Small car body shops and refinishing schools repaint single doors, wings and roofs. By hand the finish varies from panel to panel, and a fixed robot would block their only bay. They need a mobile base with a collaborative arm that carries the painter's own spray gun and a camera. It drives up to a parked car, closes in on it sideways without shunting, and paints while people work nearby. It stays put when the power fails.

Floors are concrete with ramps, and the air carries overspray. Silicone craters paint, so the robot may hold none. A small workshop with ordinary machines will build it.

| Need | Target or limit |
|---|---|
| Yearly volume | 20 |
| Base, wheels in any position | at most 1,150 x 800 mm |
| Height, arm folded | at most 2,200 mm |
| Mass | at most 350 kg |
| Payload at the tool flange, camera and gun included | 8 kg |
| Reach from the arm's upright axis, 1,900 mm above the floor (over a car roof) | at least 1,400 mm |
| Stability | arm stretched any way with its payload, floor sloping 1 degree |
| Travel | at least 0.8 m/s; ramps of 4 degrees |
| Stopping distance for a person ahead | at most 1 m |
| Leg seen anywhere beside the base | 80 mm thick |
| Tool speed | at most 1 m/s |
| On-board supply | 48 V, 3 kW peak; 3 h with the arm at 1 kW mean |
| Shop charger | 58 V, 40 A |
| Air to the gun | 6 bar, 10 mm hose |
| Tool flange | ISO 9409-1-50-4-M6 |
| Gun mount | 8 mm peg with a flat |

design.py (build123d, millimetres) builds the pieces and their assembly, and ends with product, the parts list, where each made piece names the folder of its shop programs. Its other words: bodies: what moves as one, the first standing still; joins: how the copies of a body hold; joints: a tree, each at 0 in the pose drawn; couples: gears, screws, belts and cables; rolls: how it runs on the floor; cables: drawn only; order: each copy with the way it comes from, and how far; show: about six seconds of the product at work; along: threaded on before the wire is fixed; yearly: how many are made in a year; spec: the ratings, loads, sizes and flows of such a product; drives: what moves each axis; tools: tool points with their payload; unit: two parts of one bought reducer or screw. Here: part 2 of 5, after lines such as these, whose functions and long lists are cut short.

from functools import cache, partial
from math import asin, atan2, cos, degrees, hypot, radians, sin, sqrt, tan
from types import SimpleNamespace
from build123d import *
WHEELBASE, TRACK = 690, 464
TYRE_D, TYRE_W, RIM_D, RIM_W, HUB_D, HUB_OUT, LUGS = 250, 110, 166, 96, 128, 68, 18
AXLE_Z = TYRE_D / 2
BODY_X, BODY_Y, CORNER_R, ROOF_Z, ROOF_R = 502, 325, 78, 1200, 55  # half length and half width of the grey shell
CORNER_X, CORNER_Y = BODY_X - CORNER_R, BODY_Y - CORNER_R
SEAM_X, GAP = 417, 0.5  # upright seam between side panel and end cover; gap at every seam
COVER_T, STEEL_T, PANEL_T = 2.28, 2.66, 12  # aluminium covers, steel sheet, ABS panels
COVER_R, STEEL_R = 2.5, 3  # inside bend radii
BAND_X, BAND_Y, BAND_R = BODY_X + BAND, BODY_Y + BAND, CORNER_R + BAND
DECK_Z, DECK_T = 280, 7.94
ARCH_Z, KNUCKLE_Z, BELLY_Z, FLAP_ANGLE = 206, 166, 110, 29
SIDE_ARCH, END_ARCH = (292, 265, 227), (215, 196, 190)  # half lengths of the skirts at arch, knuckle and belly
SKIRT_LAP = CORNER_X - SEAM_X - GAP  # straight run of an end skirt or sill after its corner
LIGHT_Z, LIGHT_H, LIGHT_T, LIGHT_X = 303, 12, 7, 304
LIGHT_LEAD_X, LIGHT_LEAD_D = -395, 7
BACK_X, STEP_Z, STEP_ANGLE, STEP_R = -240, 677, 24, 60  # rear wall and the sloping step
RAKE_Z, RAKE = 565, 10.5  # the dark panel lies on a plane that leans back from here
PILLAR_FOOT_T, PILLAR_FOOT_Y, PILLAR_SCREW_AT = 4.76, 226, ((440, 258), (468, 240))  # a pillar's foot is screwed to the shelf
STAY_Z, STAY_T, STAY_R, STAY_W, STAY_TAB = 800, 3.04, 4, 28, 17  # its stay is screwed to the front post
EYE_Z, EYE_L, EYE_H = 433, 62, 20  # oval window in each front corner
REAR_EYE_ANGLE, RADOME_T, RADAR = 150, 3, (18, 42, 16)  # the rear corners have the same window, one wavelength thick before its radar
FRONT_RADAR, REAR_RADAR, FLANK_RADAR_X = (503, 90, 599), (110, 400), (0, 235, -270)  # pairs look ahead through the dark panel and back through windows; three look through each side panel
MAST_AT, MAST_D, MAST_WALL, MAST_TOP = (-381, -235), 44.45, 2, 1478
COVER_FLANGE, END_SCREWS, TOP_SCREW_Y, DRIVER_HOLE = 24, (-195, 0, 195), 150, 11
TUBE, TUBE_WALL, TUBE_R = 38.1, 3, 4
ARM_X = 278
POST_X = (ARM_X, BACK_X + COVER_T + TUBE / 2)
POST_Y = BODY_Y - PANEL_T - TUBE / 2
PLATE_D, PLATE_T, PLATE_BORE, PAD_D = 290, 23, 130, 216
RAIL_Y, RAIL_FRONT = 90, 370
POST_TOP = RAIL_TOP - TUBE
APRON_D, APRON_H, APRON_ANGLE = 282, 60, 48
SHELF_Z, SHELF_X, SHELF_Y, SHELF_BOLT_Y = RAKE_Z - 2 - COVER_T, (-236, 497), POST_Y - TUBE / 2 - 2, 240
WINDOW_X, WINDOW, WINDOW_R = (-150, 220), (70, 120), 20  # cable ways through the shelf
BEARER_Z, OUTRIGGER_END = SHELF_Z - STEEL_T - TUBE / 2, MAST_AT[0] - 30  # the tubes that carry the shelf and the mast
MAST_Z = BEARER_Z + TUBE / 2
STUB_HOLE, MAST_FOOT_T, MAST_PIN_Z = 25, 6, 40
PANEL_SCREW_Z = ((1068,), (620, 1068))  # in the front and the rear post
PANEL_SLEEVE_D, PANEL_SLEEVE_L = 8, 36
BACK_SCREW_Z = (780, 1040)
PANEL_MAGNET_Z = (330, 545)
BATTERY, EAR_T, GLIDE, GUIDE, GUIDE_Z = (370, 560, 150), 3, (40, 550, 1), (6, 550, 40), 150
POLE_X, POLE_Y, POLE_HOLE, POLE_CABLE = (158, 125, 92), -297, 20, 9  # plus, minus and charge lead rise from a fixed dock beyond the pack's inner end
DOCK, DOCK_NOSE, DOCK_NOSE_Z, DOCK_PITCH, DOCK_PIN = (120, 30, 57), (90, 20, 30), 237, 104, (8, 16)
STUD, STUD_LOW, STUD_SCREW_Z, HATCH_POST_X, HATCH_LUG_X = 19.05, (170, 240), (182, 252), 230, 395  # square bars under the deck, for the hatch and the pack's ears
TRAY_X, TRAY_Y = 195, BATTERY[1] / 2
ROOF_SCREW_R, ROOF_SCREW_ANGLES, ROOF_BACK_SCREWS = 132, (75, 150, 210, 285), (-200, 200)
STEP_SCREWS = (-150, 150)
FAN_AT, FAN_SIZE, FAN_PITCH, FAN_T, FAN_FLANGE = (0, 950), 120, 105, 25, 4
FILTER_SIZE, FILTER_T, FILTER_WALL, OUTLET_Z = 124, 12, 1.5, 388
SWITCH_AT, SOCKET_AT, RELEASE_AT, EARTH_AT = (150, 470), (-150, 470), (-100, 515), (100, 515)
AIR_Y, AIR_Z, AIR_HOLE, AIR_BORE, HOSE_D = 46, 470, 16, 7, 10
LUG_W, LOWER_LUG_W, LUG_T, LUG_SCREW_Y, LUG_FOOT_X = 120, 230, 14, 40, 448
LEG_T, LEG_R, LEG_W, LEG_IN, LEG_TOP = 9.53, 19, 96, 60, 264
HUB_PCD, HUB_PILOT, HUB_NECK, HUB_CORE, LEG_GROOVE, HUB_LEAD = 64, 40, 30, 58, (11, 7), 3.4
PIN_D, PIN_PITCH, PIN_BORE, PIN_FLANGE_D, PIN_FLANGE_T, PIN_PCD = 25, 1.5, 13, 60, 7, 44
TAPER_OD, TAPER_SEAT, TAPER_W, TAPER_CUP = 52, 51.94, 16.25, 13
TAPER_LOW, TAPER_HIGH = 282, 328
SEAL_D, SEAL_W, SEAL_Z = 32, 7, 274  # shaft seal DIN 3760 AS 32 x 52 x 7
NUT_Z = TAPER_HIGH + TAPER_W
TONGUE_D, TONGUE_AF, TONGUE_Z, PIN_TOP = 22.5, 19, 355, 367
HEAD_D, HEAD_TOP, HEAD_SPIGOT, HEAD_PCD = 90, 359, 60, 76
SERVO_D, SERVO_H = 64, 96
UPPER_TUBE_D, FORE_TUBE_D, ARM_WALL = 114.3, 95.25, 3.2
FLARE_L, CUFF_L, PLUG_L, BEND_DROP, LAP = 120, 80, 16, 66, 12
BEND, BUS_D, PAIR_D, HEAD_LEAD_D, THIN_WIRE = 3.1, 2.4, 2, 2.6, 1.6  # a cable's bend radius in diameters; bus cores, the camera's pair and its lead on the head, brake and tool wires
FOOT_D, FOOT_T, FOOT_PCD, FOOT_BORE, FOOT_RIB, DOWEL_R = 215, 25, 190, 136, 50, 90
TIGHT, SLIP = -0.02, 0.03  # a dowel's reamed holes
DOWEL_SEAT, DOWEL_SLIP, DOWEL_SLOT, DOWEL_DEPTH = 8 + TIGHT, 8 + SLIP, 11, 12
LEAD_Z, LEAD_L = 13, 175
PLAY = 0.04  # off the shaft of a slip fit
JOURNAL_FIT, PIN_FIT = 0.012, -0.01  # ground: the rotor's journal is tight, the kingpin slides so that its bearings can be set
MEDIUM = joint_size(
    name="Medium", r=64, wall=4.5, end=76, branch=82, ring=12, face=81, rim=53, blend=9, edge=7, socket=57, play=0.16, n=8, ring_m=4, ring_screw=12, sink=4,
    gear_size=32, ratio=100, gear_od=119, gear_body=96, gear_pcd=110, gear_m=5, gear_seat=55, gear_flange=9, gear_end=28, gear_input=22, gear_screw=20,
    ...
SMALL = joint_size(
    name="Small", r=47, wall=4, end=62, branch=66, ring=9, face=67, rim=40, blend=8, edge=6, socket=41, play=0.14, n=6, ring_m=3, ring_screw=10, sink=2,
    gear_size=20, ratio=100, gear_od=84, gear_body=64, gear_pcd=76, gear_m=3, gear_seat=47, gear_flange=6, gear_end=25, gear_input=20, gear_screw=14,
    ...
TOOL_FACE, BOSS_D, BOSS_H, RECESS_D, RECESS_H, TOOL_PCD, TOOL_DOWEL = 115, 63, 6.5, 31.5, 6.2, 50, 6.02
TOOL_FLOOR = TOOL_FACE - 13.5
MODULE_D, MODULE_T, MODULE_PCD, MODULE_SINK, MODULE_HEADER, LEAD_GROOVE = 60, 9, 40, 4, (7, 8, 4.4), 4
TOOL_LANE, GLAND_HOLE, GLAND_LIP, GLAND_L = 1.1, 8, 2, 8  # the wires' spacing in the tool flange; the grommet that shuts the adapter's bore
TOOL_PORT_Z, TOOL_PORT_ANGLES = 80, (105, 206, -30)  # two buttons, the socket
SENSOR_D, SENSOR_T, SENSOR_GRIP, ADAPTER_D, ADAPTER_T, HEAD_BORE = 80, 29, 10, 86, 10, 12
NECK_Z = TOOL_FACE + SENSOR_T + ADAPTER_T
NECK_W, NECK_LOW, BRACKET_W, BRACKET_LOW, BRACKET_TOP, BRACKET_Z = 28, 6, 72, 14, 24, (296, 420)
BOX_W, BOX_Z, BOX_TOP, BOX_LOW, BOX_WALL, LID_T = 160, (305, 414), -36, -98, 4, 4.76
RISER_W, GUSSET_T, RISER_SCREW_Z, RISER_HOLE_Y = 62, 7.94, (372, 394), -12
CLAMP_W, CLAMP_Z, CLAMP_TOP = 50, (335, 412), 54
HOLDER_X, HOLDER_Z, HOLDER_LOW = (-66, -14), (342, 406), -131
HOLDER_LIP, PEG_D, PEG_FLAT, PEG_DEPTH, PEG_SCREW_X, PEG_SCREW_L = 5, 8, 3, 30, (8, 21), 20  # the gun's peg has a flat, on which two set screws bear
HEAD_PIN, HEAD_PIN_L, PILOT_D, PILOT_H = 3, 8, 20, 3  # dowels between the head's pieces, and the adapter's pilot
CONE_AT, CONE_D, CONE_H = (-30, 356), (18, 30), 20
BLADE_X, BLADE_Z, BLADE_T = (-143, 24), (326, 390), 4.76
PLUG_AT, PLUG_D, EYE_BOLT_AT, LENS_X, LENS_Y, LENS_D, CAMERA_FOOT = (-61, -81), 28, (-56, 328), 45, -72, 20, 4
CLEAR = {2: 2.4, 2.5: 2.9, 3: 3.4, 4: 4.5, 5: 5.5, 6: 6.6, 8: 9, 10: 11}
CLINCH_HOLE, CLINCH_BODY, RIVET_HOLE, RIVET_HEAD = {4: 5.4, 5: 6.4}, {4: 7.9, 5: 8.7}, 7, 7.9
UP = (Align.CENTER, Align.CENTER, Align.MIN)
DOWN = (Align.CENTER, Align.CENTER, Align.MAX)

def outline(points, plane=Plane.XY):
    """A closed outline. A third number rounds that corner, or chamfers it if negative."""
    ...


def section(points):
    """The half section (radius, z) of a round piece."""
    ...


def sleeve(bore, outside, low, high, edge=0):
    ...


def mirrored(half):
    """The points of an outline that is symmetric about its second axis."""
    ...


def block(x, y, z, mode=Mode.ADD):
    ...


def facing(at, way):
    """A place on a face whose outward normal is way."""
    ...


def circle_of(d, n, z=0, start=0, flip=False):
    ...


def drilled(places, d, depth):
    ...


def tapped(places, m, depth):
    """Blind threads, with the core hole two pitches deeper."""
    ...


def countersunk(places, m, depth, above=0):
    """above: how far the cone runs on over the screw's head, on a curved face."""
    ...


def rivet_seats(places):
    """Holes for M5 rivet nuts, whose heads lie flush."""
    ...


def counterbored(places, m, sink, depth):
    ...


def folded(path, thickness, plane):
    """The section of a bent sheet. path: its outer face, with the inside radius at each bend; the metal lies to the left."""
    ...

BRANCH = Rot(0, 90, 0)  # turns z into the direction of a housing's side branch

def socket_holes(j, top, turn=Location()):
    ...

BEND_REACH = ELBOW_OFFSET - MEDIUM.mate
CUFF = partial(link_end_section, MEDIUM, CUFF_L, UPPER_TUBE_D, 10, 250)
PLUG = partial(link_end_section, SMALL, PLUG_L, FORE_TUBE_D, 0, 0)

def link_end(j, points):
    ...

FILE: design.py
def make_elbow_cuff():
    return link_end(MEDIUM, CUFF())


def make_wrist_plug():
    return link_end(SMALL, PLUG())


def make_arm_tube(d, length):
    with BuildPart() as tube:
        revolve(sleeve(d - 2 * ARM_WALL, d, 0, length), Axis.Z)
    return tube.part


@cache
def bend_body(start, end, before, after):
    """The elbow's sweep from radius start to radius end, run on straight at both ends. Its socket looks along +z, the forearm leaves along +x."""
    pivot_z, steps = -MEDIUM.ring - 1, 8
    with BuildPart() as body:
        for k in range(steps + 1):
            turn, share = radians(90 * k / steps), (1 - cos(radians(180 * k / steps))) / 2
            centre = (BEND_DROP * (1 - cos(turn)), 0, pivot_z - (BEND_REACH + pivot_z) * sin(turn))
            with BuildSketch(Plane(centre, x_dir=(0, 1, 0), z_dir=(sin(turn), 0, -cos(turn)))):
                Circle(start + (end - start) * share)
        loft()
        extrude(body.faces().filter_by(Plane.XY)[0], before - pivot_z, dir=(0, 0, 1))
        extrude(body.faces().filter_by(Plane.YZ)[0], after, dir=(1, 0, 0))
    return body.part


BEND_BORE = (MEDIUM.socket - 2, FORE_TUBE_D / 2 - ARM_WALL - 4)
ELBOW_LAP_D = FORE_TUBE_D - 2 * ARM_WALL - 0.3
FOREARM_AXIS = Pos(0, 0, -BEND_REACH) * BRANCH


def make_elbow():
    j = MEDIUM
    with BuildPart() as elbow:
        add(bend_body(j.r - 0.3, FORE_TUBE_D / 2, 0, LAP))
        add(bend_body(*BEND_BORE, 1, LAP + 1), mode=Mode.SUBTRACT)
        revolve(section([(0, -j.ring), (j.socket, -j.ring), (j.socket, -0.5), (j.socket + 0.5, 0), (0, 0)]), Axis.Z, mode=Mode.SUBTRACT)
        revolve(sleeve(2 * j.ring_r, 2 * j.r + 2, -j.ring, 0), Axis.Z, mode=Mode.SUBTRACT)
        revolve(FOREARM_AXIS * sleeve(ELBOW_LAP_D, FORE_TUBE_D + 2, BEND_DROP, BEND_DROP + LAP), Axis((0, 0, -BEND_REACH), (1, 0, 0)), mode=Mode.SUBTRACT)
        socket_holes(j, 0)
    return elbow.part


TOOL_BODY_R, TOOL_ROOM_R = SMALL.r - 1.5, SMALL.socket - 3


def tool_flange_section():
    j, shoulder, floor = SMALL, TOOL_FACE - BOSS_H, SMALL.mate + SMALL.ring
    return [(TOOL_ROOM_R, floor), (j.socket, floor), (j.socket, j.mate, -0.5), (j.ring_r, j.mate), (j.ring_r, floor), (TOOL_BODY_R, floor), (TOOL_BODY_R, shoulder, -4), (BOSS_D / 2 - 0.01, shoulder),
            (BOSS_D / 2 - 0.01, TOOL_FACE, -1), (RECESS_D / 2, TOOL_FACE, -1), (RECESS_D / 2, TOOL_FACE - RECESS_H), (HEAD_BORE / 2, TOOL_FACE - RECESS_H), (HEAD_BORE / 2, TOOL_FLOOR), (TOOL_ROOM_R, TOOL_FLOOR)]


def tool_ports():
    return [Rot(0, 0, angle) * Pos(TOOL_BODY_R, 0, TOOL_PORT_Z) * BRANCH for angle in TOOL_PORT_ANGLES]


MODULE_FACE = TOOL_FLOOR - MODULE_T
MODULE_SCREWS = circle_of(MODULE_PCD, 2, MODULE_FACE, flip=True)
TOOL_BEND = BEND * BUS_D + TOOL_LANE  # of the wires in the tool flange, whose coil ends at the module's header


def make_tool_module():
    """Potted without a bore, it shuts the wrist. The trunk plugs into its header, camera and force sensor into sockets in its front."""
    with BuildPart() as module:
        revolve(sleeve(0, MODULE_D, MODULE_FACE, TOOL_FLOOR), Axis.Z)
        counterbored(MODULE_SCREWS, 3, MODULE_SINK, MODULE_T)
        with Locations(Rot(0, 0, 45) * Pos((1 + sqrt(2)) * TOOL_BEND, MODULE_HEADER[1] / 2, MODULE_FACE)):
            Box(*MODULE_HEADER, align=DOWN)
    return module.part


def make_tool_flange():
    with BuildPart() as flange:
        revolve(section(tool_flange_section()), Axis.Z)
        tapped(circle_of(TOOL_PCD, 4, TOOL_FACE, 45), 6, 8)
        drilled([Pos(0, TOOL_PCD / 2, TOOL_FACE)], TOOL_DOWEL, 7.5)
        tapped(deeper(MODULE_SCREWS, MODULE_T), 3, 6)
        drilled(tool_ports(), 8, TOOL_BODY_R - TOOL_ROOM_R + 1)
        socket_holes(SMALL, 0, Pos(0, 0, SMALL.mate) * Rot(180, 0, 0))
    return flange.part


def make_port(d, high):
    """A button or socket with an M8 body."""
    with BuildPart() as port:
        revolve(section([(0, -10), (4, -10), (4, 0), (d / 2, 0), (d / 2, 1.5), (d / 2 - 1, 1.5), (d / 2 - 1, high, 1), (0, high)]), Axis.Z)
    return port.part


def make_service_lead():
    with BuildPart() as lead:
        revolve(section([(0, -12), (6, -12), (6, 0), (9.5, 0), (9.5, 14, 2), (7.5, 14), (7.5, LEAD_L, 5), (0, LEAD_L)]), Axis.Z)
    return lead.part


# ================================================================ head
def plan(y):
    """A level of the head, seen from above: x, and z along the sixth axis."""
    return Plane((0, y, 0), x_dir=(1, 0, 0), z_dir=(0, -1, 0))


def on_top(x, y, z):
    return facing((x, y, z), (0, 1, 0))


def under(x, y, z):
    return facing((x, y, z), (0, -1, 0))


def rounded(x, z, r):
    return [(x[0], z[0], r), (x[1], z[0], r), (x[1], z[1], r), (x[0], z[1], r)]


def span(width):
    return -width / 2, width / 2


LID_LOW, RISER_END, BOX_FLOOR = BOX_TOP - LID_T, BOX_Z[1] - GUSSET_T, BOX_LOW + 5
NECK_SCREWS = [facing((x, (NECK_LOW + BRACKET_TOP) / 2, NECK_Z - ADAPTER_T), (0, 0, -1)) for x in (-7, 7)]
LID_SCREWS = [on_top(x, BOX_TOP, z) for x in span(BOX_W - 12) for z in (BOX_Z[0] + 6, BOX_Z[1] - 6)]
RISER_SCREWS = [under(x, LID_LOW, RISER_SCREW_Z[0] + 8) for x in (-20, 20)]
CLAMP_SCREWS = [on_top(0, CLAMP_TOP, z) for z in RISER_SCREW_Z]
GUSSET_SCREWS = [facing((x, -5, BOX_Z[1]), (0, 0, 1)) for x in (-20, 20)]
HOLDER_SCREWS = [on_top(HOLDER_X[0] + 10, BOX_FLOOR, z) for z in (HOLDER_Z[0] + 8, HOLDER_Z[0] + 26)]
CAMERA_SCREWS = [on_top(x, BOX_FLOOR + CAMERA_FOOT, BOX_Z[1] - 47) for x in (-35, 35)]
BLADE_SCREW = under(CONE_AT[0], HOLDER_LOW - CONE_H - BLADE_T, CONE_AT[1])
RISER_WAY = (0, BOX_Z[0] + 30)  # where the cable drops into the box
NECK_END = BRACKET_Z[0] - 36


def deeper(places, by):
    return [p * Pos(0, 0, -by) for p in places]


PEG_Y, PEG_Z = HOLDER_LOW + 12, HOLDER_Z[1] - 24
PEG_SCREWS = [facing((HOLDER_X[0] + x, PEG_Y, HOLDER_Z[1]), (0, 0, 1)) for x in PEG_SCREW_X]
# The head's dowels: the piece that each is tight in, the piece that slips onto it, and its middle, facing the second
HEAD_PINS = [
    ("Adapter", "Force sensor", facing((0, -TOOL_PCD / 2, NECK_Z - ADAPTER_T), (0, 0, -1))),
    *(("Bracket", "Adapter", facing((side * (NECK_W / 2 - 3), y, NECK_Z), (0, 0, -1))) for side, y in ((-1, BRACKET_TOP - 3), (1, NECK_LOW + 3))),
    *(("Riser", "Bracket", on_top(x, BRACKET_LOW, z)) for x, z in zip(span(RISER_W - 16), RISER_SCREW_Z)),
    *(("Riser", "Box lid", under(x, BOX_TOP, RISER_SCREW_Z[1])) for x in span(RISER_W - 10)),
    *(("Gun holder", "Camera box", on_top(HOLDER_X[1] - 7, BOX_LOW, z)) for z in (HOLDER_Z[0] + 7, HOLDER_Z[1] - 7)),
    ("Gun holder", "Cone", under(CONE_AT[0] - 6.2, HOLDER_LOW, CONE_AT[1])),
    ("Cone", "Gun plate", under(CONE_AT[0] + 10.5, HOLDER_LOW - CONE_H, CONE_AT[1])),
]
CONE = Location(Plane((CONE_AT[0], HOLDER_LOW - CONE_H, CONE_AT[1]), x_dir=(1, 0, 0), z_dir=(0, 1, 0)))


def dowel_holes(piece, place=Location()):
    for tight, loose, pin in HEAD_PINS:
        if piece in (tight, loose):
            drilled([place.inverse() * pin * Rot(180 * (piece == loose), 0, 0)], HEAD_PIN + (TIGHT if piece == tight else SLIP), HEAD_PIN_L / 2 + 1)


def make_force_sensor():
    with BuildPart() as sensor:
        top = TOOL_FACE + SENSOR_T
        revolve(section([(HEAD_BORE / 2, TOOL_FACE - 4), (RECESS_D / 2 - PLAY / 2, TOOL_FACE - 4, -0.5), (RECESS_D / 2 - PLAY / 2, TOOL_FACE), (SENSOR_D / 2, TOOL_FACE, -1), (SENSOR_D / 2, top, -1), (HEAD_BORE / 2, top)]), Axis.Z)
        drilled([Pos(0, 0, top)], PILOT_D, PILOT_H + 0.5)
        dowel_holes("Force sensor")
        counterbored(circle_of(TOOL_PCD, 4, top, 45), 6, SENSOR_T - SENSOR_GRIP, SENSOR_T)
        drilled(circle_of(SENSOR_D - 14, 4, top), 5, 10)
        drilled([Pos(0, TOOL_PCD / 2, TOOL_FACE) * Rot(180, 0, 0)], 6, 6)
    return sensor.part


def adapter_section():
    back, pilot = NECK_Z - ADAPTER_T, (PILOT_D - PLAY) / 2
    return [(HEAD_BORE / 2, back - PILOT_H, -0.4), (pilot, back - PILOT_H, -0.5), (pilot, back), (ADAPTER_D / 2, back, -1), (ADAPTER_D / 2, NECK_Z, -2),
            (GLAND_HOLE / 2, NECK_Z), (GLAND_HOLE / 2, NECK_Z - GLAND_LIP), (HEAD_BORE / 2, NECK_Z - GLAND_LIP)]


def make_adapter():
    with BuildPart() as adapter:
        revolve(section(adapter_section()), Axis.Z)
        counterbored(circle_of(SENSOR_D - 14, 4, NECK_Z), 5, 5, ADAPTER_T)
        counterbored(NECK_SCREWS, 6, 6.2, ADAPTER_T)
        dowel_holes("Adapter")
    return adapter.part


def make_adapter_grommet():
    """Slit to go round the camera's lead; drawn free, so that bore and lead both squeeze it."""
    with BuildPart() as grommet:
        hole, r, top = HEAD_LEAD_D / 2 - 0.1, HEAD_BORE / 2 + 0.75, NECK_Z - GLAND_LIP
        revolve(section([(hole, top - GLAND_L), (r, top - GLAND_L), (r, top, -1.2), (GLAND_HOLE / 2, top), (GLAND_HOLE / 2, NECK_Z), (hole, NECK_Z)]), Axis.Z)
    return grommet.part


def make_bracket():
    with BuildPart() as bracket:
        extrude(outline(mirrored([(NECK_W / 2, NECK_Z), (NECK_W / 2, BRACKET_Z[0] - 22, 20), (BRACKET_W / 2, BRACKET_Z[0], 8), (BRACKET_W / 2, BRACKET_Z[1], 6)]), plan(BRACKET_TOP)), BRACKET_TOP - NECK_LOW)
        block(span(BRACKET_W), (NECK_LOW, BRACKET_LOW), (NECK_END, BRACKET_Z[1]), Mode.SUBTRACT)
        for low, end in ((NECK_LOW, NECK_END + LEAD_GROOVE), (BRACKET_LOW, RISER_WAY[1] + 4)):  # the camera's lead is bedded in polyurethane sealant in this groove
            extrude(outline(rounded(span(LEAD_GROOVE), (NECK_Z - 4 if low == NECK_LOW else NECK_END - 12, end), LEAD_GROOVE / 2 - 0.2), plan(low + LEAD_GROOVE)), BRACKET_TOP, mode=Mode.SUBTRACT)
        tapped([p * Pos(0, 0, -ADAPTER_T) for p in NECK_SCREWS], 6, 14)
        drilled(deeper(CLAMP_SCREWS, CLAMP_TOP - BRACKET_TOP), CLEAR[6], BRACKET_TOP - BRACKET_LOW)
        dowel_holes("Bracket")
    return bracket.part


def make_top_clamp():
    with BuildPart() as clamp:
        side = Plane((-CLAMP_W / 2, 0, 0), x_dir=(0, 0, 1), z_dir=(-1, 0, 0))
        extrude(outline([(CLAMP_Z[0], BRACKET_TOP), (CLAMP_Z[1], BRACKET_TOP), (CLAMP_Z[1], CLAMP_TOP, -6), (CLAMP_Z[0] + 22, CLAMP_TOP, 4), (CLAMP_Z[0] + 12, CLAMP_TOP - 16, 7), (CLAMP_Z[0], CLAMP_TOP - 20)], side), -CLAMP_W)
        extrude(outline(rounded((CLAMP_Z[0] + 32, CLAMP_Z[1] - 8), (BRACKET_TOP + 10, CLAMP_TOP - 5), 4), side), -12, mode=Mode.SUBTRACT)
        drilled([facing((-CLAMP_W / 2, CLAMP_TOP - 12, CLAMP_Z[0] + 25), (-1, 0, 0))], 7, 12)
        counterbored(CLAMP_SCREWS, 6, 7, CLAMP_TOP - BRACKET_TOP)
    return clamp.part


def make_riser():
    with BuildPart() as riser:
        extrude(outline(rounded(span(RISER_W), (BOX_Z[0], RISER_END), 2), plan(BRACKET_LOW)), BRACKET_LOW - BOX_TOP)
        extrude(outline(rounded(span(RISER_W - 10), (BOX_Z[0] + 5, RISER_SCREW_Z[0] - 10), 8), plan(BRACKET_LOW - 12)), BRACKET_LOW - BOX_TOP, mode=Mode.SUBTRACT)
        drilled([facing((0, RISER_HOLE_Y, BOX_Z[0]), (0, 0, -1))], 10, 1.5)
        drilled([on_top(RISER_WAY[0], BRACKET_LOW, RISER_WAY[1] - 2)], 12, 12)
        tapped(deeper(CLAMP_SCREWS, CLAMP_TOP - BRACKET_LOW), 6, 14)
        tapped(deeper(RISER_SCREWS, LID_T), 6, 13)
        tapped(deeper(GUSSET_SCREWS, GUSSET_T), 4, 10)
        dowel_holes("Riser")
    return riser.part


def make_gusset():
    with BuildPart() as gusset:
        extrude(outline(mirrored([(BOX_W / 2 - 14, BOX_TOP), (BOX_W / 2 - 14, BOX_TOP + 4), (BRACKET_W / 2, BRACKET_LOW - GAP)]), Plane.XY.offset(RISER_END)), GUSSET_T)
        drilled(GUSSET_SCREWS, CLEAR[4], GUSSET_T)
    return gusset.part


def make_box_lid():
    with BuildPart() as lid:
        extrude(outline(rounded(span(BOX_W), BOX_Z, 3), plan(BOX_TOP)), LID_T)
        countersunk(LID_SCREWS, 4, LID_T)
        drilled(RISER_SCREWS, CLEAR[6], LID_T)
        drilled([on_top(RISER_WAY[0], BOX_TOP, RISER_WAY[1])], 24, LID_T)
        dowel_holes("Box lid")
    return lid.part


LENSES = [facing((x, LENS_Y, BOX_Z[1]), (0, 0, 1)) for x in (-LENS_X, LENS_X)]
BOX_PLUG = facing((*PLUG_AT, BOX_Z[0]), (0, 0, -1))
EYE_BOLT = Location(Plane((-BOX_W / 2, *EYE_BOLT_AT), x_dir=(0, 0, 1), z_dir=(-1, 0, 0)))


def make_camera_box():
    with BuildPart() as box:
        extrude(outline(rounded(span(BOX_W), BOX_Z, 3), plan(LID_LOW)), LID_LOW - BOX_LOW)
        extrude(outline(rounded(span(BOX_W - 2 * BOX_WALL), (BOX_Z[0] + BOX_WALL, BOX_Z[1] - BOX_WALL), 18), plan(LID_LOW)), LID_LOW - BOX_FLOOR, mode=Mode.SUBTRACT)
        tapped(deeper(LID_SCREWS, LID_T), 4, 9)
        drilled(HOLDER_SCREWS, CLEAR[5], 5)
        drilled(deeper(CAMERA_SCREWS, CAMERA_FOOT), 4, 5)
        drilled(LENSES, LENS_D, BOX_WALL + 0.5)
        drilled([BOX_PLUG], 12, BOX_WALL + 6)
        drilled([EYE_BOLT], 4, BOX_WALL + 0.5)
        dowel_holes("Camera box")
    return box.part


def make_camera():
    with BuildPart() as camera:
        block(span(116), (BOX_FLOOR, LENS_Y + 18), (BOX_Z[1] - 38, BOX_Z[1] - 8))
        block(span(82), (BOX_FLOOR, BOX_FLOOR + CAMERA_FOOT), (BOX_Z[1] - 53, BOX_Z[1] - 38))
        with Locations(*deeper(LENSES, 8)):
            Cylinder(8, 3, align=UP)
        drilled(CAMERA_SCREWS, CLEAR[4], CAMERA_FOOT)
    return camera.part


def make_holder():
    with BuildPart() as holder:
        extrude(outline(rounded(HOLDER_X, HOLDER_Z, 5), plan(BOX_LOW)), BOX_LOW - HOLDER_LOW)
        extrude(outline(rounded((HOLDER_X[0], HOLDER_X[1] + HOLDER_LIP), HOLDER_Z, 5), plan(HOLDER_LOW + HOLDER_LIP)), HOLDER_LIP)
        tapped(deeper(HOLDER_SCREWS, BOX_FLOOR - BOX_LOW), 5, 12)
        tapped(deeper([BLADE_SCREW], BLADE_T + CONE_H), 6, 12)
        drilled([facing((HOLDER_X[0], PEG_Y, PEG_Z), (-1, 0, 0))], PEG_D + SLIP, PEG_DEPTH)  # takes the peg of the gun
        drilled(PEG_SCREWS, 6, HOLDER_Z[1] - PEG_Z)  # the set screws that clamp it by its flat
        dowel_holes("Gun holder")
    return holder.part


def cone_section():
    return [(CLEAR[6] / 2, 0), (CONE_D[1] / 2, 0), (CONE_D[1] / 2, 4), (CONE_D[0] / 2, CONE_H - 5), (CONE_D[0] / 2, CONE_H), (CLEAR[6] / 2, CONE_H)]


def make_cone():
    with BuildPart() as cone:
        revolve(section(cone_section()), Axis.Z)
        dowel_holes("Cone", CONE)
    return cone.part


def make_gun_plate():
    with BuildPart() as blade:
        extrude(outline(rounded(BLADE_X, BLADE_Z, 4), plan(HOLDER_LOW - CONE_H)), BLADE_T)
        countersunk([BLADE_SCREW], 6, BLADE_T)
        dowel_holes("Gun plate")
    return blade.part


def make_box_plug():
    with BuildPart() as plug:
        revolve(section([(0, -BOX_WALL), (6, -BOX_WALL), (6, 0), (PLUG_D / 2, 0), (PLUG_D / 2, 2, -0.8), (0, 2)]), Axis.Z)
    return plug.part


def make_eye_bolt():
    with BuildPart() as bolt:
        revolve(section([(0, -BOX_WALL), (2, -BOX_WALL), (2, 0), (2.5, 0), (2.5, 32), (0, 32)]), Axis.Z)
        with Locations(Pos(0, 0, 41) * Rot(0, 90, 0)):
            Torus(9.5, 2)
    return bolt.part


# ================================================================ wheel module: origin on the floor under the steering axis, outer side toward -y
WHEEL = Pos(0, 0, AXLE_Z) * Rot(90, 0, 0)  # z runs outward along the axle
LEG_FACE = LEG_IN + LEG_T
HUB_SCREWS = [WHEEL * p for p in circle_of(HUB_PCD, 4, -LEG_FACE, 45, flip=True)]
PIN_SCREWS = circle_of(PIN_PCD, 4, LEG_TOP - LEG_T, 45, flip=True)
HEAD_SCREWS = circle_of(HEAD_PCD, 6, DECK_Z - DECK_T, flip=True)
SERVO_SCREWS = circle_of(HEAD_PCD, 4, HEAD_TOP + 8, 45)


def make_tyre():
    with BuildPart() as tyre:
        r, w = TYRE_D / 2, TYRE_W / 2
        revolve(section([(RIM_D / 2, 9 - w), (RIM_D / 2 + 14, -w, 15), (r - 8, 1 - w, 7), (r, -22, 60), (r, 22, 60), (r - 8, w - 1, 7), (RIM_D / 2 + 14, w, 15), (RIM_D / 2, w - 9)]), Axis.Z)
        groove = [(-4.5, w + 2), (-4.5, 28), (2, 7), (7, 7), (4.5, 28), (4.5, w + 2)]
        with BuildPart(mode=Mode.PRIVATE) as cut:
            extrude(outline(groove, Plane.YZ.offset(r - 13)), 15)
        for side in (0, 1):
            with Locations(*[Rot(0, 0, (k + side / 2) * 360 / LUGS) * Rot(180 * side, 0, 0) for k in range(LUGS)]):
                add(cut.part, mode=Mode.SUBTRACT)
    return tyre.part


def make_hub_rotor():
    with BuildPart() as hub:
        w, r = RIM_W / 2, RIM_D / 2
        revolve(section([(0, HUB_OUT), (HUB_D / 2 - 2, HUB_OUT, 3), (HUB_D / 2, w - 6), (r - 4, w - 6), (r - 3, w), (r, w), (r, -w), (r - 5, -w), (r - 7, 12 - w), (HUB_NECK + 0.1, 12 - w), (HUB_NECK + 0.1, 17 - w), (HUB_CORE + 0.5, 17 - w),
                         (HUB_CORE + 0.5, w - 10), (0, w - 10)]), Axis.Z)
        with Locations(*circle_of(HUB_D + 15, 6, w - 6)):
            Cylinder(4.2, 4, align=UP)
    return hub.part


def make_hub_stator():
    with BuildPart() as stator:
        w, pilot = RIM_W / 2, HUB_PILOT / 2 - 0.3
        revolve(section([(0, -LEG_FACE - 20), (pilot, -LEG_FACE - 20, -2), (pilot, -LEG_IN), (LEG_W / 2, -LEG_IN), (LEG_W / 2, 10 - LEG_IN), (HUB_CORE, 10 - LEG_IN, -2), (HUB_CORE, 11 - w), (HUB_NECK, 11 - w),
                         (HUB_NECK, 17.1 - w), (HUB_CORE, 17.1 - w), (HUB_CORE, w - 10.1), (0, w - 10.1)]), Axis.Z)
        drilled(circle_of(HUB_PCD, 4, -LEG_IN, 45, flip=True), 8, 18)
    return stator.part


def leg_groove():
    """The motor's lead lies in the top of the leg, whose steel shields it from the tyre."""
    return outline(rounded(span(LEG_GROOVE[0]), (-PIN_BORE / 2, LEG_FACE + LEG_GROOVE[0]), LEG_GROOVE[0] / 2 - 0.3), Plane.XY.offset(LEG_TOP))


def bent_leg():
    with BuildPart() as leg:
        half = LEG_W / 2
        extrude(folded([(LEG_FACE, AXLE_Z - half), (LEG_FACE, LEG_TOP, LEG_R), (-half, LEG_TOP)], LEG_T, Plane.YZ), half, both=True)
        extrude(outline(mirrored([(half, AXLE_Z - half, half - 0.5), (half, DECK_Z)]), Plane.XZ), 2 * LEG_W, both=True, mode=Mode.INTERSECT)
        extrude(outline(mirrored([(half + 0.1, -half, half - 0.5), (half + 0.1, LEG_W)])), DECK_Z, mode=Mode.INTERSECT)
        drilled([WHEEL * Pos(0, 0, -LEG_IN)], HUB_PILOT, LEG_T)
        drilled(HUB_SCREWS, CLEAR[8], LEG_T)
        countersunk(PIN_SCREWS, 6, LEG_T)
    return leg.part


def make_leg():
    with BuildPart() as leg:
        add(bent_leg())
        extrude(leg_groove(), LEG_GROOVE[1], dir=(0, 0, -1), mode=Mode.SUBTRACT)
    return leg.part


def kingpin_section(stock=0):
    r, top, thread = (PIN_D + PIN_FIT) / 2, LEG_TOP + PIN_FLANGE_T, NUT_Z - 2 * PIN_PITCH
    seat = [(r + stock, TAPER_LOW), (r + stock, thread - 0.5), (r, thread)] if stock else [(r, TAPER_LOW)]
    return [(PIN_BORE / 2, LEG_TOP, -5.5), (PIN_FLANGE_D / 2, LEG_TOP), (PIN_FLANGE_D / 2, top), (SEAL_D / 2, top), (SEAL_D / 2, TAPER_LOW, -0.8), *seat, (r, TONGUE_Z - 1, -1), (TONGUE_D / 2, TONGUE_Z - 1), (TONGUE_D / 2, PIN_TOP, -0.5), (PIN_BORE / 2, PIN_TOP)]


def make_kingpin():
    with BuildPart() as pin:
        revolve(section(kingpin_section()), Axis.Z)
        drilled(deeper(PIN_SCREWS, LEG_T), 6, PIN_FLANGE_T)
        for side in (1, -1):
            block(span(PIN_D), (side * (TONGUE_AF / 2 - PLAY), side * PIN_D), (TONGUE_Z, PIN_TOP), Mode.SUBTRACT)
    return pin.part

def steering_head_section():
    low, seat, lip = DECK_Z - DECK_T + 1, TAPER_SEAT / 2, TAPER_OD / 2 - 3
    return [(seat, low, -0.5), (HEAD_SPIGOT / 2 - 0.1, low, -0.5), (HEAD_SPIGOT / 2 - 0.1, DECK_Z), (HEAD_D / 2, DECK_Z), (HEAD_D / 2, HEAD_TOP, -0.5), (seat, HEAD_TOP, -0.5), (seat, TAPER_HIGH), (lip, TAPER_HIGH),
            (lip, TAPER_LOW + TAPER_W), (seat, TAPER_LOW + TAPER_W)]


def make_steering_head():
    with BuildPart() as head:
        revolve(section(steering_head_section()), Axis.Z)
        tapped(deeper(HEAD_SCREWS, DECK_T), 6, 14)
        tapped(deeper(SERVO_SCREWS, 8), 5, 12)
    return head.part


def make_kingpin_seal():
    with BuildPart() as seal:
        lip, r = SEAL_D / 2 - 0.2, TAPER_OD / 2 + 0.15  # drawn free: its two lips into the kingpin, and its rim into the bore
        revolve(section([(lip, 0), (r, 0), (r, SEAL_W, -0.5), (r - 2, SEAL_W), (r - 2, 2), (lip + 3, 2), (lip + 3, 6), (lip + 1, 6), (lip, 5), (lip + 1.2, 2), (lip, 0.6)]), Axis.Z)
    return seal.part


def make_taper_cup():  # 30205; its back is at z = 0
    with BuildPart() as cup:
        revolve(section([(20, 0), (TAPER_OD / 2, 0, -1), (TAPER_OD / 2, TAPER_CUP), (23.2, TAPER_CUP)]), Axis.Z)
    return cup.part


def make_taper_cone():
    with BuildPart() as cone:
        revolve(section([(PIN_D / 2, 1.25), (20.25, 1.25), (23.15, TAPER_CUP), (18, TAPER_CUP), (18, TAPER_W), (PIN_D / 2, TAPER_W, -1)]), Axis.Z)
    return cone.part


def make_lock_nut():  # KM5
    with BuildPart() as nut:
        revolve(section([(PIN_D / 2, 0), (16, 0), (19, 1.7), (19, 7), (PIN_D / 2, 7)]), Axis.Z)
        with PolarLocations(19, 4):
            Box(4, 5, 7, align=UP, mode=Mode.SUBTRACT)
    return nut.part


def make_steering_servo():
    with BuildPart() as servo:
        pilot, top = TAPER_SEAT / 2 - 0.05, HEAD_TOP + SERVO_H
        revolve(section([(18.5, HEAD_TOP - 3), (pilot, HEAD_TOP - 3, -0.5), (pilot, HEAD_TOP), (HEAD_D / 2, HEAD_TOP), (HEAD_D / 2, HEAD_TOP + 8), (SERVO_D / 2, HEAD_TOP + 8), (SERVO_D / 2, top, -3),
                         (PIN_BORE / 2, top), (PIN_BORE / 2, HEAD_TOP + 40.3), (18.5, HEAD_TOP + 40.3)]), Axis.Z)
        drilled(SERVO_SCREWS, CLEAR[5], 8)
    return servo.part


def make_servo_output():
    with BuildPart() as output:
        with BuildSketch(Plane.XY.offset(TONGUE_Z + 1)):
            Circle(TONGUE_D / 2 + 0.05)
            Rectangle(PIN_D, TONGUE_AF, mode=Mode.INTERSECT)
        socket = extrude(amount=PIN_TOP - TONGUE_Z, mode=Mode.PRIVATE)
        revolve(sleeve(PIN_BORE, 36.8, TONGUE_Z + 1, HEAD_TOP + 40), Axis.Z)
        add(socket, mode=Mode.SUBTRACT)
    return output.part


# ================================================================ electrical units: case (x, y, z), places of the screws, their thread
UNITS = {
    "Arm controller": ((340, 200, 260), [(x, y) for x in (-180, 180) for y in (-70, 70)], 5),
    "Computer": ((190, 130, 65), [(-103, 0), (103, 0)], 4),
    "Safety controller": ((100, 90, 110), [(-58, 0), (58, 0)], 4),
    "Air regulator": ((60, 60, 120), [(0, -38), (0, 38)], 4),
    "Air valve": ((80, 36, 60), [(0, -26), (0, 26)], 4),
    "Wheel drive": ((110, 130, 48), [(-63, 0), (63, 0)], 4),
    "Contactor": ((54, 54, 72), [(0, -35), (0, 35)], 4),
    "Main fuse": ((36, 90, 34), [(0, -53), (0, 53)], 4),
    "Branch fuses": ((50, 120, 36), [(0, -68), (0, 68)], 4),
    "Bus block": ((60, 130, 40), [(0, -73), (0, 73)], 4),
    "Converter": ((80, 150, 45), [(0, -83), (0, 83)], 4),
}
UNIT_FOOT = 3
SEATS = {
    "Arm controller": [Pos(10, 170, SHELF_Z)],
    "Computer": [Pos(110, -170, SHELF_Z)],
    "Safety controller": [Pos(-105, -170, SHELF_Z)],
    "Air regulator": [Pos(-30, -25, SHELF_Z)],
    "Air valve": [Pos(85, -25, SHELF_Z)],
    "Wheel drive": [Pos(x, y, DECK_Z) for x in (390, -390) for y in (-85, 85)],
    "Contactor": [Pos(262, y, DECK_Z) for y in (10, 110)],
    "Main fuse": [Pos(250, -160, SHELF_Z)],
    "Branch fuses": [Pos(335, -190, SHELF_Z)],
    "Bus block": [Pos(-268, 95, DECK_Z)],
    "Converter": [Pos(-268, -90, DECK_Z)],
}


def unit_screws(*names):
    return [seat * Pos(x, y, UNIT_FOOT) for name in names for seat in SEATS[name] for x, y in UNITS[name][1]]


def make_unit(name):
    (length, width, height), screws, m = UNITS[name]
    reach = [max(size, 2 * max(abs(p[k]) for p in screws) + 3.5 * m) for k, size in enumerate((length, width))]
    with BuildPart() as unit:
        Box(length, width, height, align=UP)
        fillet(unit.edges().filter_by(Axis.Z), 4)
        if length > 105:  # cooling fins
            with Locations((0, 0, height)):
                with GridLocations(0, 12, 1, int(width / 12) - 4):
                    Box(length - 40, 6, 8, align=DOWN, mode=Mode.SUBTRACT)
        Box(*reach, UNIT_FOOT, align=UP)
        drilled([Pos(x, y, UNIT_FOOT) for x, y in screws], CLEAR[m], UNIT_FOOT)
    return unit.part


BATTERY_LOW = BELLY_Z + STEEL_T + GLIDE[2]
BATTERY_TOP, BATTERY_END = BATTERY_LOW + BATTERY[2], BATTERY[1] / 2
DOCK_SCREWS = [Pos(POLE_X[1] + x, POLE_Y, DECK_Z) for x in span(DOCK_PITCH)]
DOCK_CONTACTS = [Pos(x, POLE_Y, DOCK_NOSE_Z) for x in POLE_X]
DOCK_MOUTH = facing((POLE_X[1], POLE_Y + DOCK[1] / 2, DOCK_NOSE_Z), (0, 1, 0))
BATTERY_SCREWS = [facing((x, BATTERY_END + EAR_T, z), (0, 1, 0)) for x in span(2 * TRAY_X + STUD) for z in STUD_SCREW_Z]
HATCH_SCREWS = [facing((side * x, 0, z), (0, -1, 0)) for side in (-1, 1) for x, z in (*((HATCH_POST_X, z) for z in STUD_SCREW_Z), (HATCH_LUG_X, STUD_SCREW_Z[1]))]
HATCH = Rot(0, 0, 180) * Pos(0, -BAND_Y)
HATCH_POSTS = [Pos(side * x, y - STUD / 2) for x, y in ((TRAY_X + STUD / 2, BATTERY_END), (HATCH_POST_X, BAND_Y - STEEL_T)) for side in (-1, 1)]
HATCH_LUGS = [Pos(side * HATCH_LUG_X, BAND_Y - STEEL_T - STUD / 2) for side in (-1, 1)]


def make_battery():
    with BuildPart() as battery:
        with Locations((0, 0, BATTERY_LOW)):
            Box(*BATTERY, align=UP)
        fillet(battery.edges().filter_by(Axis.Z).group_by(Axis.Y)[0], 10)
        block(span(2 * (TRAY_X + STUD)), (BATTERY_END, BATTERY_END + EAR_T), (STUD_LOW[0], BATTERY_TOP))  # front plate with its ears
        drilled(BATTERY_SCREWS, CLEAR[6], EAR_T)
        block(span(120), (BATTERY_END - 25, BATTERY_END + EAR_T), (BATTERY_TOP - 60, BATTERY_TOP - 25), Mode.SUBTRACT)  # grip
        dock_nose(0.5, Mode.SUBTRACT)
        add(at_each(DOCK_CONTACTS, make_dock_contact()), mode=Mode.SUBTRACT)  # its poles are sockets in the floor of that pocket
    return battery.part


def dock_nose(play, mode):
    x, y, _ = DOCK_MOUTH.position
    block([x + v for v in span(DOCK_NOSE[0] + 2 * play)], (y, y + DOCK_NOSE[1] + play), [DOCK_NOSE_Z + v for v in span(DOCK_NOSE[2] + 2 * play)], mode)


@cache
def make_dock_contact():
    """A post that the lead is crimped into, and a pin that stands out of the dock's nose."""
    pin, length = DOCK_PIN
    with BuildPart() as contact:
        with Locations((0, 0, -pin)):
            Cylinder(pin / 2 + 2, DECK_Z - DECK_T - DOCK_NOSE_Z + pin, align=UP)
        with Locations(Rot(-90, 0, 0)):
            Cylinder(pin / 2, DOCK[1] / 2 + DOCK_NOSE[1] + length, align=UP)
        chamfer(contact.edges().sort_by(Axis.Y)[-1], 1.5)
    return contact.part


def make_battery_dock():
    """The pack plugs itself in at the end of its travel, so that no lead crosses its way."""
    with BuildPart() as dock:
        with Locations((POLE_X[1], POLE_Y, DECK_Z - DECK_T)):
            Box(*DOCK, align=DOWN)
        dock_nose(0, Mode.ADD)
        chamfer(dock.edges().group_by(Axis.Y)[-1], 3)
        drilled(deeper(DOCK_SCREWS, DECK_T), 5, 10)
        add(at_each(DOCK_CONTACTS, make_dock_contact()), mode=Mode.SUBTRACT)
    return dock.part


def make_strip(size):
    with BuildPart() as strip:
        Box(*size, align=UP)
    return strip.part


def make_deck_grommet():
    with BuildPart() as grommet:
        r = POLE_HOLE / 2 + 0.3
        revolve(section([(POLE_CABLE / 2, -DECK_T), (r, -DECK_T, -1), (r, 0), (r + 3, 0), (r + 3, 2.5), (POLE_CABLE / 2, 2.5)]), Axis.Z)
    return grommet.part


def grille(plane):
    """The slots before the fan, at the outlet and in the filters' cassettes."""
    with BuildSketch(plane) as slots:
        for v in range(-44, 45, 11):
            with Locations((0, v)):
                SlotOverall(2 * round(sqrt(56**2 - v**2)), 6)
    return slots.sketch


def mat_outline():
    return outline(rounded(span(FILTER_SIZE - 2 * FILTER_WALL), span(FILTER_SIZE - 2 * FILTER_WALL), -23), Plane.XY.offset(FILTER_WALL))


def make_filter_cassette():
    with BuildPart() as cassette:
        extrude(outline(rounded(span(FILTER_SIZE), span(FILTER_SIZE), 6)), FILTER_T)
        extrude(mat_outline(), FILTER_T - 2 * FILTER_WALL, mode=Mode.SUBTRACT)
        extrude(grille(Plane.XY), FILTER_T, mode=Mode.SUBTRACT)
        drilled(circle_of(FAN_PITCH * sqrt(2), 4, FILTER_T, 45), CLEAR[4], FILTER_T)
    return cassette.part


def make_filter_mat():
    with BuildPart() as mat:
        extrude(mat_outline(), FILTER_T - 2 * FILTER_WALL)
    return mat.part


def make_fan():
    with BuildPart() as fan:
        extrude(outline(rounded(span(FAN_SIZE), span(FAN_SIZE), 6)), FAN_T)
        revolve(sleeve(FAN_SIZE + 4, 2 * FAN_SIZE, FAN_FLANGE, FAN_T - FAN_FLANGE), Axis.Z, mode=Mode.SUBTRACT)
        revolve(sleeve(42, FAN_SIZE - 4.4, 0, FAN_T), Axis.Z, mode=Mode.SUBTRACT)
        with Locations(*[Rot(0, 0, 360 / 7 * k) * Pos(38.5, 0, FAN_T / 2) * Rot(35, 0, 0) for k in range(7)]):
            Box(39, 26, 1.5)
        drilled(circle_of(FAN_PITCH * sqrt(2), 4, FAN_T, 45), 4.3, FAN_T)
    return fan.part


def make_panel_unit(head, high, hole, deep, dome=2):
    """A switch or socket in a panel hole: head above z = 0, threaded neck and contacts below."""
    with BuildPart() as unit:
        revolve(section([(0, -deep), (hole / 2 - 1.5, -deep), (hole / 2 - 1.5, -14), (hole / 2, -14), (hole / 2, 0), (head / 2, 0), (head / 2, high, dome), (0, high)]), Axis.Z)
    return unit.part


def make_air_coupling():
    with BuildPart() as coupling:
        add(make_panel_unit(24, 14, AIR_HOLE, 34))
        drilled([Pos(0, 0, 14)], AIR_BORE, 48)
    return coupling.part


def make_stop_dome():
    with BuildPart() as dome:
        revolve(section([(0, 14), (26, 14), (25, 38, 19), (0, 39)]), Axis.Z)
    return dome.part


def make_panel_nut(d):
    with BuildPart() as nut:
        with BuildSketch(Plane.XY.offset(-COVER_T)):
            RegularPolygon(d / 2 + 3, 6, major_radius=False)
            Circle(d / 2, mode=Mode.SUBTRACT)
        extrude(amount=-4)
    return nut.part


def make_grommet():
    with BuildPart() as grommet:
        revolve(section([(1.6, 0), (3.15, 0), (3.15, -COVER_T), (5, -COVER_T), (5, -COVER_T - 1.5), (1.6, -COVER_T - 1.5)]), Axis.Z)
    return grommet.part


@cache
def make_edge_guard():
    with BuildPart() as guard:
        for grow, low, high in ((0, -STEEL_T - 1, 0), (4, 0, 1.5)):
            with BuildSketch(Plane.XY.offset(low)):
                RectangleRounded(WINDOW[0] + 2 * grow, WINDOW[1] + 2 * grow, WINDOW_R + grow)
                RectangleRounded(WINDOW[0] - 3, WINDOW[1] - 3, WINDOW_R - 1.5, mode=Mode.SUBTRACT)
            extrude(amount=high - low)
    return guard.part


def make_range_sensor():
    with BuildPart() as sensor:
        block((EYE_BACK - RADAR[0], EYE_BACK), span(RADAR[1]), span(RADAR[2]))
    return sensor.part


# ================================================================ frame
CORNERS = [Pos(x * WHEELBASE / 2, y * TRACK / 2) * Rot(0, 0, 90 + 90 * y) for x in (1, -1) for y in (-1, 1)]
DECK_UNITS = ("Wheel drive", "Contactor", "Bus block", "Converter")
SHELF_UNITS = ("Computer", "Safety controller", "Air regulator", "Air valve", "Main fuse", "Branch fuses")
SKIRT_SCREWS = [Pos(side * (BODY_X - 15), y, DECK_Z + COVER_T) for side in (1, -1) for y in END_SCREWS]
SHELF_SCREWS = [Pos(BODY_X - 18, y, SHELF_Z + COVER_T) for y in span(2 * TOP_SCREW_Y)]
SHELF_BOLTS = [Pos(x, y, SHELF_Z) for x in POST_X for y in span(2 * SHELF_BOLT_Y)]
DRIVER_WAYS = [Pos(0, 0, SHELF_Z - DECK_Z) * p for p in SKIRT_SCREWS[:3]]  # over the screws in the front surround's foot
LUG_LOW_SCREWS = [Pos(LUG_FOOT_X + 10, y, SHELF_Z + COVER_T + LUG_T) for y in (-LUG_SCREW_Y, LUG_SCREW_Y)]
LUG_TOP_SCREWS = [facing((ARM_X, y, POST_TOP - TUBE - LUG_T), (0, 0, -1)) for y in (-LUG_SCREW_Y, LUG_SCREW_Y)]
PILLAR_SCREWS = [Pos(x, side * y, SHELF_Z + PILLAR_FOOT_T) for side in (-1, 1) for x, y in PILLAR_SCREW_AT]
STAY_SCREWS = [facing((POST_X[0] + TUBE / 2 + STAY_T, side * POST_Y, STAY_Z), (1, 0, 0)) for side in (-1, 1)]
SHELF_THREADS = {4: deeper(unit_screws(*SHELF_UNITS), UNIT_FOOT) + deeper(SHELF_SCREWS, COVER_T) + deeper(LUG_LOW_SCREWS, LUG_T + COVER_T) + deeper(PILLAR_SCREWS, PILLAR_FOOT_T),
                 5: deeper(unit_screws("Arm controller"), UNIT_FOOT)}
MAST_PIN = facing((MAST_AT[0], MAST_AT[1] + MAST_D / 2, MAST_Z + MAST_PIN_Z), (0, 1, 0))  # looks inward, and is reached through a door


def make_deck():
    with BuildPart() as deck:
        with BuildSketch(Plane.XY.offset(DECK_Z)):
            RectangleRounded(2 * (BAND_X - STEEL_T), 2 * (BAND_Y - STEEL_T), BAND_R - STEEL_T + 0.3)
            with Locations(*[(x, POLE_Y) for x in POLE_X]):
                Circle(POLE_HOLE / 2, mode=Mode.SUBTRACT)
            with Locations(*CORNERS):
                Circle(HEAD_SPIGOT / 2 + 0.1, mode=Mode.SUBTRACT)
        extrude(amount=-DECK_T)
        drilled([c * p for c in CORNERS for p in HEAD_SCREWS], CLEAR[6], DECK_T)
        drilled(deeper(unit_screws(*DECK_UNITS), UNIT_FOOT), 4, DECK_T)
        drilled(deeper(SKIRT_SCREWS, COVER_T), 4, DECK_T)
        drilled(DOCK_SCREWS, CLEAR[5], DECK_T)
    return deck.part


def make_battery_tray():
    with BuildPart() as tray:
        top = DECK_Z - DECK_T
        extrude(folded([(-TRAY_X, top), (-TRAY_X, BELLY_Z, STEEL_R), (TRAY_X, BELLY_Z, STEEL_R), (TRAY_X, top)], STEEL_T, Plane.XZ), TRAY_Y, both=True)
    return tray.part


def deck_stud(low):
    with BuildPart() as bar:
        block(span(STUD), span(STUD), (low, DECK_Z - DECK_T))
        drilled([facing((0, STUD / 2, z), (0, 1, 0)) for z in STUD_SCREW_Z if z > low], 6, STUD)
    return bar.part


def make_hatch_post():
    return deck_stud(STUD_LOW[0])


def make_hatch_lug():
    return deck_stud(STUD_LOW[1])


FLAP_IN = (KNUCKLE_Z - BELLY_Z) * tan(radians(FLAP_ANGLE))


def skirt(half, arch):
    """A flat stretch of the band along x, outer face on y = 0, with its sloping flap."""
    with BuildPart() as sheet:
        extrude(folded([(0, DECK_Z), (0, KNUCKLE_Z, STEEL_R), (FLAP_IN, BELLY_Z)], STEEL_T, Plane.YZ), half, both=True)
        edge = [(arch[1], BELLY_Z - 5), (arch[1], KNUCKLE_Z + 4), (arch[0], ARCH_Z, 10), (half + 1, ARCH_Z), (half + 1, DECK_Z + 1)]
        extrude(outline(mirrored(edge), Plane.XZ), 2 * FLAP_IN, both=True, mode=Mode.INTERSECT)
        flap, end = Plane((0, 0, KNUCKLE_Z), x_dir=(1, 0, 0), z_dir=(0, -cos(radians(FLAP_ANGLE)), -sin(radians(FLAP_ANGLE)))), -FLAP_IN / sin(radians(FLAP_ANGLE)) - 1
        for side in (1, -1):
            extrude(outline([(side * arch[1], -4), (side * arch[2], end), (side * arch[1], end)], flap), 2 * STEEL_T, both=True, mode=Mode.SUBTRACT)
    return sheet.part


def make_side_skirt():
    return skirt(CORNER_X - SKIRT_LAP - GAP, SIDE_ARCH)


def make_battery_hatch():
    with BuildPart() as hatch:
        add(make_side_skirt())
        drilled(HATCH_SCREWS, CLEAR[6], STEEL_T)
    return hatch.part


def make_end_skirt():
    with BuildPart() as end:
        add(skirt(CORNER_Y - 5, END_ARCH))
        corner = folded([(CORNER_Y - 5, 0), (BAND_Y, 0, BAND_R - STEEL_T), (BAND_Y, BAND_R + SKIRT_LAP)], STEEL_T, Plane.XY.offset(ARCH_Z))
        mirror(extrude(corner, DECK_Z - ARCH_Z), Plane.YZ)
    return end.part


def box_tube(length):
    """38.1 square tube along z."""
    with BuildSketch() as tube:
        RectangleRounded(TUBE, TUBE, TUBE_R)
        RectangleRounded(TUBE - 2 * TUBE_WALL, TUBE - 2 * TUBE_WALL, TUBE_R - TUBE_WALL, mode=Mode.SUBTRACT)
    extrude(tube.sketch, length)


def make_post(rear=False):
    with BuildPart() as post:
        box_tube(POST_TOP - DECK_Z)
        for side, hole in ((-1, CLEAR[5]), (1, PANEL_SLEEVE_D + 0.2)):  # the panel's screws bear on the outer wall through a sleeve, with their heads in the open
            drilled([facing((0, side * TUBE / 2, z - DECK_Z), (0, side, 0)) for z in PANEL_SCREW_Z[rear]], hole, TUBE_WALL)
            rivet_seats([facing((side * TUBE / 2, 0, z - DECK_Z), (side, 0, 0)) for z in (BACK_SCREW_Z if rear else (STAY_Z,))])
    return post.part


CROSS_L, RAIL_L = 2 * POST_Y - TUBE, RAIL_FRONT - POST_X[1] + TUBE / 2


def make_cross_tube(nut_y=LUG_SCREW_Y):
    with BuildPart() as tube:
        box_tube(CROSS_L)
        rivet_seats([facing((0, TUBE / 2, CROSS_L / 2 + y), (0, 1, 0)) for y in (-nut_y, nut_y)])
    return tube.part


def make_shelf_bearer():
    return make_cross_tube(SHELF_BOLT_Y)


def make_rail():
    with BuildPart() as rail:
        box_tube(RAIL_L)
    return rail.part


OUTRIGGER_L = POST_X[1] - TUBE / 2 - OUTRIGGER_END


def make_outrigger():
    with BuildPart() as tube:
        box_tube(OUTRIGGER_L)
        drilled([facing((0, TUBE / 2, MAST_AT[0] - OUTRIGGER_END), (0, 1, 0))], STUB_HOLE, TUBE)
    return tube.part


def make_shelf():
    with BuildPart() as shelf:
        with BuildSketch(Plane.XY.offset(SHELF_Z)):
            add(outline([(SHELF_X[0], -SHELF_Y, 6), (SHELF_X[1], -SHELF_Y, 30), (SHELF_X[1], SHELF_Y, 30), (SHELF_X[0], SHELF_Y, 6)]))
            with Locations(*[(x, 0) for x in WINDOW_X]):
                RectangleRounded(*WINDOW, WINDOW_R, mode=Mode.SUBTRACT)
        extrude(amount=-STEEL_T)
        drilled(SHELF_BOLTS, CLEAR[5], STEEL_T)
        drilled(deeper(DRIVER_WAYS, COVER_T), DRIVER_HOLE, STEEL_T)
        for m, places in SHELF_THREADS.items():
            drilled(places, CLINCH_HOLE[m], STEEL_T)
    return shelf.part


ROOF_SCREWS = [Pos(ARM_X, 0) * Rot(0, 0, angle) * Pos(ROOF_SCREW_R, 0, ROOF_Z) for angle in ROOF_SCREW_ANGLES]
ROOF_BACK = [Pos(BACK_X + 16, y, ROOF_Z) for y in ROOF_BACK_SCREWS]


def arm_plate_section():
    return [(PLATE_BORE / 2, -PLATE_T), (PLATE_D / 2, -PLATE_T), (PLATE_D / 2, -COVER_T, 5), (PAD_D / 2, -COVER_T), (PAD_D / 2, 0), (PLATE_BORE / 2, 0, -1)]


def make_arm_plate():
    with BuildPart() as plate:
        revolve(section(arm_plate_section()), Axis.Z)
        drilled(circle_of(FOOT_PCD, 4, 0, 45), 10, PLATE_T)
        drilled(circle_of(2 * DOWEL_R, 2, 0, 90), DOWEL_SEAT, DOWEL_DEPTH)
        tapped([Pos(-ARM_X, 0, -ROOF_Z - COVER_T) * p for p in ROOF_SCREWS], 4, 9)
    return plate.part


def make_apron():
    with BuildPart() as apron:
        revolve(Rot(0, 0, -APRON_ANGLE) * sleeve(APRON_D - 2 * STEEL_T, APRON_D, -PLATE_T - APRON_H, -PLATE_T), Axis.Z, 2 * APRON_ANGLE)
    return apron.part


def mast_foot_section():
    r, stub, low = MAST_D / 2 - MAST_WALL - 0.15, STUB_HOLE / 2 - 0.15, -TUBE - 4
    return [(0, low), (stub, low, -1), (stub, 0), (MAST_D / 2 + 1, 0), (MAST_D / 2 + 1, MAST_FOOT_T, -0.5), (r, MAST_FOOT_T), (r, 90, -1.5), (0, 90)]


def make_mast_foot():
    with BuildPart() as foot:
        revolve(section(mast_foot_section()), Axis.Z)
        tapped([facing((0, MAST_WALL - MAST_D / 2, MAST_PIN_Z), (0, -1, 0))], 5, 12)
    return foot.part


MAST_L = MAST_TOP - 6 - MAST_Z - MAST_FOOT_T


def make_mast():
    with BuildPart() as mast:
        revolve(sleeve(MAST_D - 2 * MAST_WALL, MAST_D, 0, MAST_L), Axis.Z)
        drilled([facing((0, -MAST_D / 2, MAST_PIN_Z - MAST_FOOT_T), (0, -1, 0))], CLEAR[5], MAST_WALL + 1)
    return mast.part


def mast_cap_section():
    r = MAST_D / 2 - MAST_WALL - 0.1
    return [(0, -12), (r, -12, -1), (r, 0), (MAST_D / 2 + 1, 0), (MAST_D / 2 + 1, 6, 2), (0, 6)]


def make_mast_cap():
    with BuildPart() as cap:
        revolve(section(mast_cap_section()), Axis.Z)
    return cap.part


# ================================================================ shell
RAKED = Plane((BODY_X, 0, RAKE_Z), x_dir=(0, 1, 0), z_dir=(cos(radians(RAKE)), 0, sin(radians(RAKE))))
STEP = Plane((BACK_X, 0, STEP_Z), x_dir=(-cos(radians(STEP_ANGLE)), 0, -sin(radians(STEP_ANGLE))), z_dir=(-sin(radians(STEP_ANGLE)), 0, cos(radians(STEP_ANGLE))))  # x runs down the step
STEP_L = (BODY_X + BACK_X) / cos(radians(STEP_ANGLE))
STEP_SCREW_PLACES = [STEP.location * Pos(STEP_L - 17, y) for y in STEP_SCREWS]
BACK_SCREWS = [facing((BACK_X, y, z), (-1, 0, 0)) for y in (-POST_Y, POST_Y) for z in BACK_SCREW_Z]
FAN = facing((BACK_X + COVER_T, *FAN_AT), (1, 0, 0))
INLET, OUTLET = (Plane(at, x_dir=(0, 1, 0), z_dir=(-1, 0, 0)) for at in ((BACK_X, *FAN_AT), (-BODY_X, 0, OUTLET_Z)))
FAN_SCREWS, OUTLET_SCREWS = ([vent.location * Pos(x, y, FILTER_T) for x in span(FAN_PITCH) for y in span(FAN_PITCH)] for vent in (INLET, OUTLET))
ISOLATOR, CHARGE_SOCKET, RELEASE, EARTH = (facing((-BODY_X, *at), (-1, 0, 0)) for at in (SWITCH_AT, SOCKET_AT, RELEASE_AT, EARTH_AT))
AIR_PORTS = [facing((-BODY_X, y, AIR_Z), (-1, 0, 0)) for y in (-AIR_Y, AIR_Y)]  # supply in, gun out
PANEL_FIXINGS = [(x, z) for x, heights in zip(POST_X, PANEL_SCREW_Z) for z in heights]
PANEL_MAGNETS = [(x, z) for x in POST_X for z in PANEL_MAGNET_Z]
PANEL_SCREWS = [facing((x, side * (POST_Y + TUBE / 2 - TUBE_WALL - PANEL_SLEEVE_L), z), (0, -side, 0)) for side in (-1, 1) for x, z in PANEL_FIXINGS]
EYES = [Pos(end * CORNER_X, side * CORNER_Y, EYE_Z) * Rot(0, 0, angle * side) for end, angle in ((1, 45), (-1, REAR_EYE_ANGLE)) for side in (-1, 1)]
EYE_BACK = CORNER_R - 14
FLANK_EYES = [Pos(x, side * (BODY_Y - PANEL_T - EYE_BACK), EYE_Z) * Rot(0, 0, 90 * side) for x in FLANK_RADAR_X for side in (-1, 1)]  # the panel is three, two and four wavelengths thick there
FRONT_EYES = [Pos(FRONT_RADAR[0] - EYE_BACK, side * FRONT_RADAR[1], FRONT_RADAR[2]) for side in (-1, 1)]  # the dark panel is one wavelength thick
REAR_EYES = [Pos(EYE_BACK + 2 * RADOME_T - BODY_X, side * REAR_RADAR[0], REAR_RADAR[1]) * Rot(0, 0, 180) for side in (-1, 1)]
RADARS = EYES + FLANK_EYES + FRONT_EYES + REAR_EYES
LIGHT_LEAD = facing((LIGHT_T - BAND_X, 0, LIGHT_Z), (-1, 0, 0))


def rake_x(z):
    return BODY_X - (z - RAKE_Z) * tan(radians(RAKE))


def step_z(x, under=0):
    return STEP_Z + (x - BACK_X) * tan(radians(STEP_ANGLE)) - under / cos(radians(STEP_ANGLE))


def side_plane(side, depth=0):
    """The outer face of the right (-1) or left (1) side, in x and z."""
    return Plane.XZ.offset(-side * (BODY_Y - depth))


def side_lead(side):
    return facing((LIGHT_LEAD_X, side * (BAND_Y - LIGHT_T), LIGHT_Z), (0, side, 0))


def behind_panel(side, places):
    return [facing((x, side * (BODY_Y - PANEL_T), z), (0, -side, 0)) for x, z in places]
